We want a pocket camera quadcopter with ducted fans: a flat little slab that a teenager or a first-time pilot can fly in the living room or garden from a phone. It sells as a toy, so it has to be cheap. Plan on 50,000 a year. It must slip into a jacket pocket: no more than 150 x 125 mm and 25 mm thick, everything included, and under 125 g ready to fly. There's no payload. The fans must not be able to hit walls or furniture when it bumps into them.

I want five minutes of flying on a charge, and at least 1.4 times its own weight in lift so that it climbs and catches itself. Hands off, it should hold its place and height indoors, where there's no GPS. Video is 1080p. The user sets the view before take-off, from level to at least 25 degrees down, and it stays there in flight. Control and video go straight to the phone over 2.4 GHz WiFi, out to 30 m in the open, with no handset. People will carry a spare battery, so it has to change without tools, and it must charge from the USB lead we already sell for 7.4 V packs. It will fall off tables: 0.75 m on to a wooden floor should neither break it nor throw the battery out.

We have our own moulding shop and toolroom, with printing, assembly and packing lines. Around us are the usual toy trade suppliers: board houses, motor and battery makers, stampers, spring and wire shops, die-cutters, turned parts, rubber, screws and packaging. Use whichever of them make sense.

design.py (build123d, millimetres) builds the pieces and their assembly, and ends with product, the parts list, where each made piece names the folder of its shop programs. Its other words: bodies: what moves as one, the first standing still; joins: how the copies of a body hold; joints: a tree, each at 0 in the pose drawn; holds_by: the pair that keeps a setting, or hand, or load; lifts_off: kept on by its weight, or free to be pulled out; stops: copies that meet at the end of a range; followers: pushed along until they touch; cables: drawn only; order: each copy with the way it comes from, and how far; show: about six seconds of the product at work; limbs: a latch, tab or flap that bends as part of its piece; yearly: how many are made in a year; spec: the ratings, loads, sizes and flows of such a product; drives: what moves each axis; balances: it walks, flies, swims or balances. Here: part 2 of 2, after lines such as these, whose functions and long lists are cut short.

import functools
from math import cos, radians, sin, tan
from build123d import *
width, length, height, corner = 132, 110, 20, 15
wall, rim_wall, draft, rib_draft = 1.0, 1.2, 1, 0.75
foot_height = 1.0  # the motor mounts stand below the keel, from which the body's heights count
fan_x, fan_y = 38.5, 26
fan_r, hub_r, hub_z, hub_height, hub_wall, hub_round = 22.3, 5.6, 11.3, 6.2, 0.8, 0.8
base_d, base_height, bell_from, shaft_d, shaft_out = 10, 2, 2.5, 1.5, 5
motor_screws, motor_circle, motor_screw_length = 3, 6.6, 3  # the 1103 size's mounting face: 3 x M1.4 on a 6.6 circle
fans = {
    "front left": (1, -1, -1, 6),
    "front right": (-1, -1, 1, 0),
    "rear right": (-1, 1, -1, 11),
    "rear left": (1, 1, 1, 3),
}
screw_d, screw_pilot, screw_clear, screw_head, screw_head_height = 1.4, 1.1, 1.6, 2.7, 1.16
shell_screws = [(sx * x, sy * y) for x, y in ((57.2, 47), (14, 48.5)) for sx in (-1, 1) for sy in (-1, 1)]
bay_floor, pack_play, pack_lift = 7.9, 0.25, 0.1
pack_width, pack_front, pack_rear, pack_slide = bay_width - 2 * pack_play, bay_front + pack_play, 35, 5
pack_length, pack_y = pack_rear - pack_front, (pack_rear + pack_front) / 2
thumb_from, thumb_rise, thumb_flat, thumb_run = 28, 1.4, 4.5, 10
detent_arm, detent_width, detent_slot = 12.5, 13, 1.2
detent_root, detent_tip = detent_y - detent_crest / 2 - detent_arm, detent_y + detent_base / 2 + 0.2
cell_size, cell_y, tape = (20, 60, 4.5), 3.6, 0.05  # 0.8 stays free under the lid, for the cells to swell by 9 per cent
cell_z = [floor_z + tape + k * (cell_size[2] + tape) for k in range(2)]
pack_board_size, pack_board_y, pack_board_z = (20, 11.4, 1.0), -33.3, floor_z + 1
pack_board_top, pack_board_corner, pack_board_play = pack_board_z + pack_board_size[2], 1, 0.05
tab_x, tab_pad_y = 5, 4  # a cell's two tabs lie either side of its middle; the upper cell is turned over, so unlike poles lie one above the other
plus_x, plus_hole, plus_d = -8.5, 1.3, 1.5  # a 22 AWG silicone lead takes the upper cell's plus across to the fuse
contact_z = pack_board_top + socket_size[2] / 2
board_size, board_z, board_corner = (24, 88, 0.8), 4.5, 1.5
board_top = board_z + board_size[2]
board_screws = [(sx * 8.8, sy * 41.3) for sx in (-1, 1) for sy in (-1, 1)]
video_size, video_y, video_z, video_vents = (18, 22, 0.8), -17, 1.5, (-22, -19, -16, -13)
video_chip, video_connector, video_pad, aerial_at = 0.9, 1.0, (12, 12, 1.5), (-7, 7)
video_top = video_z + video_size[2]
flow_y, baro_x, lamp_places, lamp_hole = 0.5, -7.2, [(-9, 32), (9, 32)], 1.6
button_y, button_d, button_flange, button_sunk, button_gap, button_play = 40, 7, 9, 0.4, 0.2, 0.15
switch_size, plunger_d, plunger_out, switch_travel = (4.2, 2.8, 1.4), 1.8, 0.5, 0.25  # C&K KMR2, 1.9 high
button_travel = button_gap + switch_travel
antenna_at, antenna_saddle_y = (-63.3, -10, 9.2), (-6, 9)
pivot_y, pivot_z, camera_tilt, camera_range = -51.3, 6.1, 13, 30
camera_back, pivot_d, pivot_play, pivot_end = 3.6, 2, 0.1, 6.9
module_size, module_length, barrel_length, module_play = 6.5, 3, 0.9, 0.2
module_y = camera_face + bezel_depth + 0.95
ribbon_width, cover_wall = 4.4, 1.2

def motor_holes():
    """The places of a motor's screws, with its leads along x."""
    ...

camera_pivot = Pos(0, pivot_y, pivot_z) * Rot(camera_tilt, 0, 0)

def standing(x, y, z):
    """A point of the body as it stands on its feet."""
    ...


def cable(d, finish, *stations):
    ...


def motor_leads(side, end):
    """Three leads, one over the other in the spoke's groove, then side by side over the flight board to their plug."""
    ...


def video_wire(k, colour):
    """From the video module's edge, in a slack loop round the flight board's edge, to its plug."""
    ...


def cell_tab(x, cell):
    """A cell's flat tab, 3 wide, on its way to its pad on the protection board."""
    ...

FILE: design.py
def plus_lead():
    """Soldered to the upper cell's trimmed plus tab under a sleeve, it passes clear of the other tabs to its hole in the protection board."""
    z, front = cell_z[1] + cell_size[2] / 2, cell_y - cell_size[1] / 2
    bend = z - pack_board_top
    return cable(plus_d, "red silicone", ("battery", (tab_x, front, z), (0, -1, 0)), ("battery", (tab_x - bend, front - bend, z), (-1, 0, 0)),
                 ("battery", (plus_x, pack_board_y + tab_pad_y, pack_board_top), (0, 0, -1)))


def on_camera(x, y, z):
    return tuple((camera_pivot * Pos(x, y, z)).position)


signal_d, tab_thickness, ribbon_thickness, coax_d = 0.5, 0.15, 0.15, 0.8
plug_z, ribbon_z, aerial_turn = board_top + 0.8, video_top + video_connector / 2, 2.5
rearward = (0, cos(radians(camera_tilt)), sin(radians(camera_tilt)))

# Rails and what hangs on them:
#   7.4 V, 5.0 A in hover, 12 A at full throttle on a tired pack: two cells -> protection board -> socket -> plug -> flight board.
#     The pack's switches open at about 22 A and close again; its 25 A fuse goes only if they fail.
#     Each motor has its own three-phase driver, which reads its back-EMF: it holds it to 3 A, stops it when the fan is blocked and tells
#     the controller, which then stops the others; three leads in a spoke end in a keyed plug.
#   3.3 V, 0.5 A: step-down converter on the flight board -> controller, the drivers' chips, inertial sensor, barometer, status lights,
#     and through two wires of a keyed plug the video module; two more carry its serial link (commands, stop, optical flow).
#   Both cameras take their supply from the video module through their ribbons; its aerial lead runs between the right ducts to the antenna.
#   The power button starts the converter and the controller holds it on. At the next press the controller lets go: the 3.3 V rail dies
#   and resistors hold the four bridges open. Pulling the battery isolates all; it is charged outside the drone, through its socket.
cables = [
    *[lead for side, end, _, _ in fans.values() for lead in motor_leads(side, end)],
    *[video_wire(k, colour) for k, colour in enumerate(("red", "black", "yellow", "white"))],
    plus_lead(),
    cell_tab(-tab_x, 1),  # the upper cell's minus and the lower cell's plus share the middle tap's pad
    cell_tab(-tab_x, 0),
    cell_tab(tab_x, 0),
    cable(ribbon_thickness, "#c8781e plastic", ("camera", on_camera(0, module_y + module_length, -3.1), rearward), ("camera", on_camera(0, camera_back + cover_wall, -3.1), rearward),
          ("body", (0, -41.5, 1.4), (0, 1, 0)), ("body", (0, -37, 2.5), (0, 1, 0)), ("body", (0, -32.5, 1.4), (0, 1, 0)), ("body", (0, video_y - video_size[1] / 2, ribbon_z), (0, 1, 0))),
    cable(ribbon_thickness, "#c8781e plastic", ("body", (0, flow_y - module_size / 2, wall + module_length - 0.3), (0, -1, 0)), ("body", (0, video_y + video_size[1] / 2, ribbon_z), (0, -1, 0))),
    cable(coax_d, "grey plastic", ("body", (aerial_at[0] - 1, video_y + aerial_at[1], ribbon_z), (-1, 0, 0)), ("body", (-16, -7, 3.1), (-1, 0.8, 0.05)), ("body", (-24, 1.5, 3.4), (-1, 0.2, 0.05)),
          ("body", (-fan_x, 0, 4.6), (-1, 0, 0.1)), ("body", (-52, -2.5, 6.5), (-1, -0.5, 0.2)),
          ("body", (antenna_at[0] + 2 * aerial_turn, antenna_at[1], antenna_at[2] - 0.4), (0, -1, 0.15)),
          ("body", (antenna_at[0] + aerial_turn, antenna_at[1] - aerial_turn, antenna_at[2]), (-1, 0, 0)), ("body", antenna_at, (0, 1, 0))),
]

# ---------------------------------------------------------------- Product

SHELL, DARK = "#484a4b plastic", "#404243 plastic"
MOTOR = "brushless outrunner motor 1103, 6000 rpm/V, 0.52 ohm, 7.4 V 3 A, 1.5 mm shaft, three 28 AWG leads"
SWITCH = "tactile switch C&K KMR231, 4.2 x 2.8 x 1.9, 3 N, 32 V 50 mA"
FRONT_CAMERA, FLOW_CAMERA = "camera module 1080p 6.5 x 6.5 with ribbon", "optical flow camera module 6.5 x 6.5 with ribbon"
fan_copies = dict(zip(fans, ("Clockwise fan-1", "Anticlockwise fan-1", "Clockwise fan-2", "Anticlockwise fan-2")))
motors = {name: (f"Motor stator-{k}", f"Motor rotor-{k}") for k, name in enumerate(fans, 1)}
camera_copies = ["Camera housing-1", "Camera cover-1", "Front camera-1", "Front lens-1", "Camera pad-2", "Friction ring-1", "Friction ring-2"]
battery_copies = ["Battery tray-1", "Battery lid-1", "Cell-1", "Cell-2", "Protection board-1", "Battery socket-1"]
lead_sockets = [f"Motor socket-{k + 1}" for k in range(len(fans))] + ["Video socket-1"]
lead_plugs = [name.replace("socket", "plug") for name in lead_sockets]
motor_threads = [{"male": False, "d": screw_d, "pitch": 0.3, "from": [hole.position.X, hole.position.Y, 0], "to": [hole.position.X, hole.position.Y, base_height]}
                 for hole in motor_holes().local_locations]
UP, DOWN = [0, 0, 1], [0, 0, -1]


def put(*copies, way=UP, travel=25):
    return {"put": list(copies), "from": list(way), "travel": travel}


def spin(turns):
    return {f"{name} fan": sense * 360 * turns for name, (_, _, sense, _) in fans.items()}


product = {
    "name": "Ducted pocket camera quadcopter",
    "yearly": 50000,
    "pieces": {
        "Lower shell": {"folder": "lower_shell", "material": "ABS", "finish": SHELL},
        "Upper shell": {"folder": "upper_shell", "material": "ABS", "finish": SHELL},
        "Clockwise fan": {"folder": "fan_clockwise", "material": "PP", "finish": SHELL},
        "Anticlockwise fan": {"folder": "fan_anticlockwise", "material": "PP", "finish": SHELL},
        "Battery tray": {"folder": "battery_tray", "material": "ABS", "finish": SHELL},
        "Battery lid": {"folder": "battery_lid", "material": "ABS", "finish": SHELL},
        "Camera housing": {"folder": "camera_housing", "material": "ABS", "finish": DARK},
        "Camera cover": {"folder": "camera_cover", "material": "ABS", "finish": DARK},
        "Power button": {"folder": "power_button", "material": "ABS", "finish": DARK},
        "Flight board": {"folder": "flight_board", "material": "FR4", "finish": "green"},
        "Protection board": {"folder": "protection_board", "material": "FR4", "finish": "green"},
        "Camera pad": {"folder": "camera_pad", "material": "foam", "finish": "black foam"},
        # A gap pad of filled acrylic rubber, 2 W/m K, which leads the video module's heat into the flight board's copper and doesn't fog the lenses
        "Video pad": {"folder": "video_pad", "material": "rubber", "finish": "grey rubber"},
        # Open-celled and without adhesive
        "Barometer foam": {"folder": "barometer_foam", "material": "foam", "finish": "black foam"},
        "Motor stator": {"bought": MOTOR, "material": "steel", "finish": "blackened steel", "grams": 2.1, "threads": motor_threads},
        "Motor rotor": {"bought": MOTOR, "material": "steel", "finish": "blackened steel", "grams": 1.6},
        "Motor screw": {"bought": "cross pan head screw M1.4x3, with locking patch", "material": "steel", "finish": "blackened steel", "grams": 0.06,
                        "threads": [{"male": True, "d": screw_d, "pitch": 0.3, "from": [0, 0, 0], "to": [0, 0, -motor_screw_length]}]},
        "Motor socket": {"bought": "connector socket Molex Pico-EZmate 78171, 3 ways, 3 A", "finish": "black plastic", "grams": 0.04},
        "Motor plug": {"bought": "connector plug Molex Pico-EZmate 78172, 3 ways, 3 A", "finish": "white plastic", "grams": 0.03},
        "Video socket": {"bought": "connector socket Molex Pico-EZmate 78171, 4 ways", "finish": "black plastic", "grams": 0.05},
        "Video plug": {"bought": "connector plug Molex Pico-EZmate 78172, 4 ways", "finish": "white plastic", "grams": 0.04},
        "Cell": {"bought": "lithium polymer pouch cell 452060, 3.7 V 500 mAh 25C", "finish": "aluminium", "grams": 14.5},
        "Battery plug": {"bought": "battery blade plug with mounting ears, 2 blades 7.5 mm apart, 15 A", "finish": "white plastic", "grams": 0.7},
        "Battery socket": {"bought": "battery blade socket, 4 ways at 2.5 mm, 15 A", "finish": "white plastic", "grams": 0.4},
        "Video module": {"bought": "WiFi video module 1080p, 3.3 V 1 W", "finish": "#1c3470 plastic", "grams": 2.5},
        "Antenna": {"bought": "brass sleeve antenna 2.4 GHz, 54 long, with coaxial lead and MHF4 plug", "material": "brass", "finish": "brass", "grams": 0.5},
        "Front camera": {"bought": FRONT_CAMERA, "finish": "black plastic", "grams": 0.4},
        "Front lens": {"bought": FRONT_CAMERA, "material": "glass", "finish": "#16222c plastic", "grams": 0.02},
        "Flow camera": {"bought": FLOW_CAMERA, "finish": "black plastic", "grams": 0.4},
        "Flow lens": {"bought": FLOW_CAMERA, "material": "glass", "finish": "#16222c plastic", "grams": 0.02},
        "Power switch": {"bought": SWITCH, "finish": "steel", "grams": 0.06},
        "Switch plunger": {"bought": SWITCH, "finish": "black plastic", "grams": 0.01},
        "Friction ring": {"bought": "ORING 2x1", "material": "rubber NBR"},
        "Shell screw": {"bought": "TAPPING 1.4x5"},
        "Board screw": {"bought": "TAPPING 1.4x4"},
    },
    "bodies": {
        "body": ["Lower shell-1", "Upper shell-1"],
        **{f"{name} fan": [fan_copies[name], motors[name][1]] for name in fans},
        "camera": camera_copies,
        "battery": battery_copies,
        "button": ["Power button-1"],
        "plunger": ["Switch plunger-1"],
    },
    "joins": [
        *[[fan_copies[name], motors[name][1], "press"] for name in fans],
        ["Battery plug-1", "Flight board-1", "solder"],
        ["Power switch-1", "Flight board-1", "solder"],
        *[[socket, "Flight board-1", "solder"] for socket in lead_sockets],
        *[[plug, socket, "press"] for plug, socket in zip(lead_plugs, lead_sockets)],
        ["Battery socket-1", "Protection board-1", "solder"],
        ["Antenna-1", "Lower shell-1", "glue"],
        ["Camera cover-1", "Camera housing-1", "glue"],
        ["Battery lid-1", "Battery tray-1", "glue"],
        # The cameras' pads and the video module's gap pad are self-adhesive on one face, and the cells are taped
        ["Video pad-1", "Video module-1", "glue"],
        ["Flow camera-1", "Camera pad-1", "glue"],
        ["Camera pad-2", "Front camera-1", "glue"],
        ["Cell-1", "Battery tray-1", "glue"],
        ["Cell-2", "Cell-1", "glue"],
    ],
    "joints": [
        *[{"name": f"{name} fan", "type": "hinge", "on": "body", "moves": f"{name} fan", "at": standing(sx * fan_x, sy * fan_y, hub_z), "axis": UP}
          for name, (sx, sy, _, _) in fans.items()],
        {"name": "camera tilt", "type": "hinge", "on": "body", "moves": "camera", "at": standing(0, pivot_y, pivot_z), "axis": [1, 0, 0],
         "range": [-camera_tilt, camera_range - camera_tilt], "holds_by": ["Friction ring-1", "Lower shell-1"]},
        # Lugs and tongue lock the battery under the deck; it lifts out only at its rear stop, where the lugs meet the notches
        {"name": "battery release", "type": "slide", "on": "body", "moves": "battery", "at": standing(0, pack_y, contact_z), "axis": [0, 1, 0],
         "range": [0, pack_slide], "holds_by": ["Battery tray-1", "Upper shell-1"], "lifts_off": True},
        {"name": "power", "type": "slide", "on": "body", "moves": "button", "at": standing(0, button_y, wall), "axis": UP, "range": [0, button_travel]},
        {"name": "switch", "type": "slide", "on": "body", "moves": "plunger", "at": standing(0, button_y, board_z - switch_size[2]), "axis": UP, "range": [0, switch_travel]},
    ],
    "limbs": [{"name": "detent", "of": "Upper shell-1", "at": standing(0, detent_root, bay_floor - wall / 2), "axis": [-1, 0, 0], "range": [0, 5.5],
               "box": [[-detent_width / 2 - 0.3, detent_root + 0.3, bay_floor - 2 * wall], [detent_width / 2 + 0.3, detent_tip + 0.3, bay_floor + 2 * wall]]}],
    "followers": [
        {"joint": "detent", "between": ["detent", "Battery tray-1"], "toward": -1},
        {"joint": "switch", "between": ["Switch plunger-1", "Power button-1"], "toward": -1},
    ],
    "stops": [
        {"joint": "camera tilt", "at": -camera_tilt, "between": ["Camera cover-1", "Lower shell-1"]},
        {"joint": "camera tilt", "at": camera_range - camera_tilt, "between": ["Camera housing-1", "Upper shell-1"]},
        {"joint": "battery release", "at": 0, "between": ["Battery tray-1", "Upper shell-1"]},
        {"joint": "battery release", "at": pack_slide, "between": ["Battery tray-1", "Upper shell-1"]},
        {"joint": "power", "at": 0, "between": ["Power button-1", "Lower shell-1"]},
        {"joint": "power", "at": button_travel, "between": ["Power button-1", "Switch plunger-1"]},
        {"joint": "switch", "at": switch_travel, "between": ["Switch plunger-1", "Power switch-1"]},
    ],
    # Direct drive, 1.59 mN m an ampere, 44,000 rpm unloaded. A guarded fan lifts its 0.28 N at 15,900 rpm with 3.15 mN m: 2.1 A, and 2.8 W of heat in the open motor.
    # At the driver's 3 A it lifts 0.40 N at 19,000 rpm with 4.5 mN m, 1.43 times the weight, which a warm motor still reaches on a pack at 7.0 V
    "drives": [{"joint": f"{name} fan", "by": list(motors[name]), "rated": 0.0035, "peak": 0.0045, "speed": 19000 * 6, "brake": False} for name in fans],
    "balances": True,
    "cables": cables,
    "order": [
        put("Lower shell-1"),
        *[put(*motor) for motor in motors.values()],
        put(*[f"Motor screw-{k + 1}" for k in range(len(fans) * motor_screws)], way=DOWN),
        put("Power button-1"),
        put("Antenna-1"),
        put("Barometer foam-1"),
        put("Video module-1"),
        put("Flow camera-1", "Flow lens-1"),
        {"group": "camera", "steps": [
            put("Camera housing-1"),
            put("Front camera-1", "Front lens-1", way=rearward),
            put("Camera pad-2", way=rearward),
            put("Camera cover-1", way=rearward),
            put("Friction ring-1", way=(1, 0, 0)),
            put("Friction ring-2", way=(-1, 0, 0))]},
        put("@camera"),
        # The video module's sockets lie open from above: both ribbons and the aerial lead are plugged in now
        put("Video pad-1", "Camera pad-1"),
        {"group": "electronics", "steps": [
            put("Flight board-1"),
            put("Power switch-1", "Switch plunger-1", way=DOWN),
            put("Battery plug-1", *lead_sockets)]},
        put("@electronics"),
        put(*[f"Board screw-{k + 1}" for k in range(len(board_screws))]),
        put(*lead_plugs),
        put(*fan_copies.values()),
        put("Upper shell-1"),
        put(*[f"Shell screw-{k + 1}" for k in range(len(shell_screws))], way=DOWN),
        {"group": "protection", "steps": [put("Protection board-1"), put("Battery socket-1")]},
        {"group": "cells", "steps": [put("Cell-1"), put("Cell-2")]},
        # The tabs and the plus lead are soldered to the protection board on the bench; cells and board go into the tray together
        {"group": "battery", "steps": [put("Battery tray-1"), put("@cells", "@protection"), put("Battery lid-1")]},
        {"put": ["@battery"], "path": [[0, pack_slide, 0], [0, 0, 25]]},
    ],
    "show": [
        {"move": {"battery release": pack_slide}, "seconds": 0.5},
        {"move": {"battery release": 0}, "seconds": 0.5},
        {"move": {"camera tilt": -camera_tilt}, "seconds": 0.5},
        {"move": {"camera tilt": camera_range - camera_tilt}, "seconds": 0.7},
        {"move": {"power": button_travel}, "seconds": 0.2},
        {"move": {"power": 0}, "seconds": 0.2},
        {"light": True, "seconds": 0.2},
        {"move": spin(1), "seconds": 1, "steady": True},
        {"move": spin(7), "seconds": 3, "steady": True},
    ],
    "spec": {"size": [width, length, foot_height + height + thumb_rise], "grams": 114, "volts": 7.4, "watts": 41, "run_hours": 0.083},
}
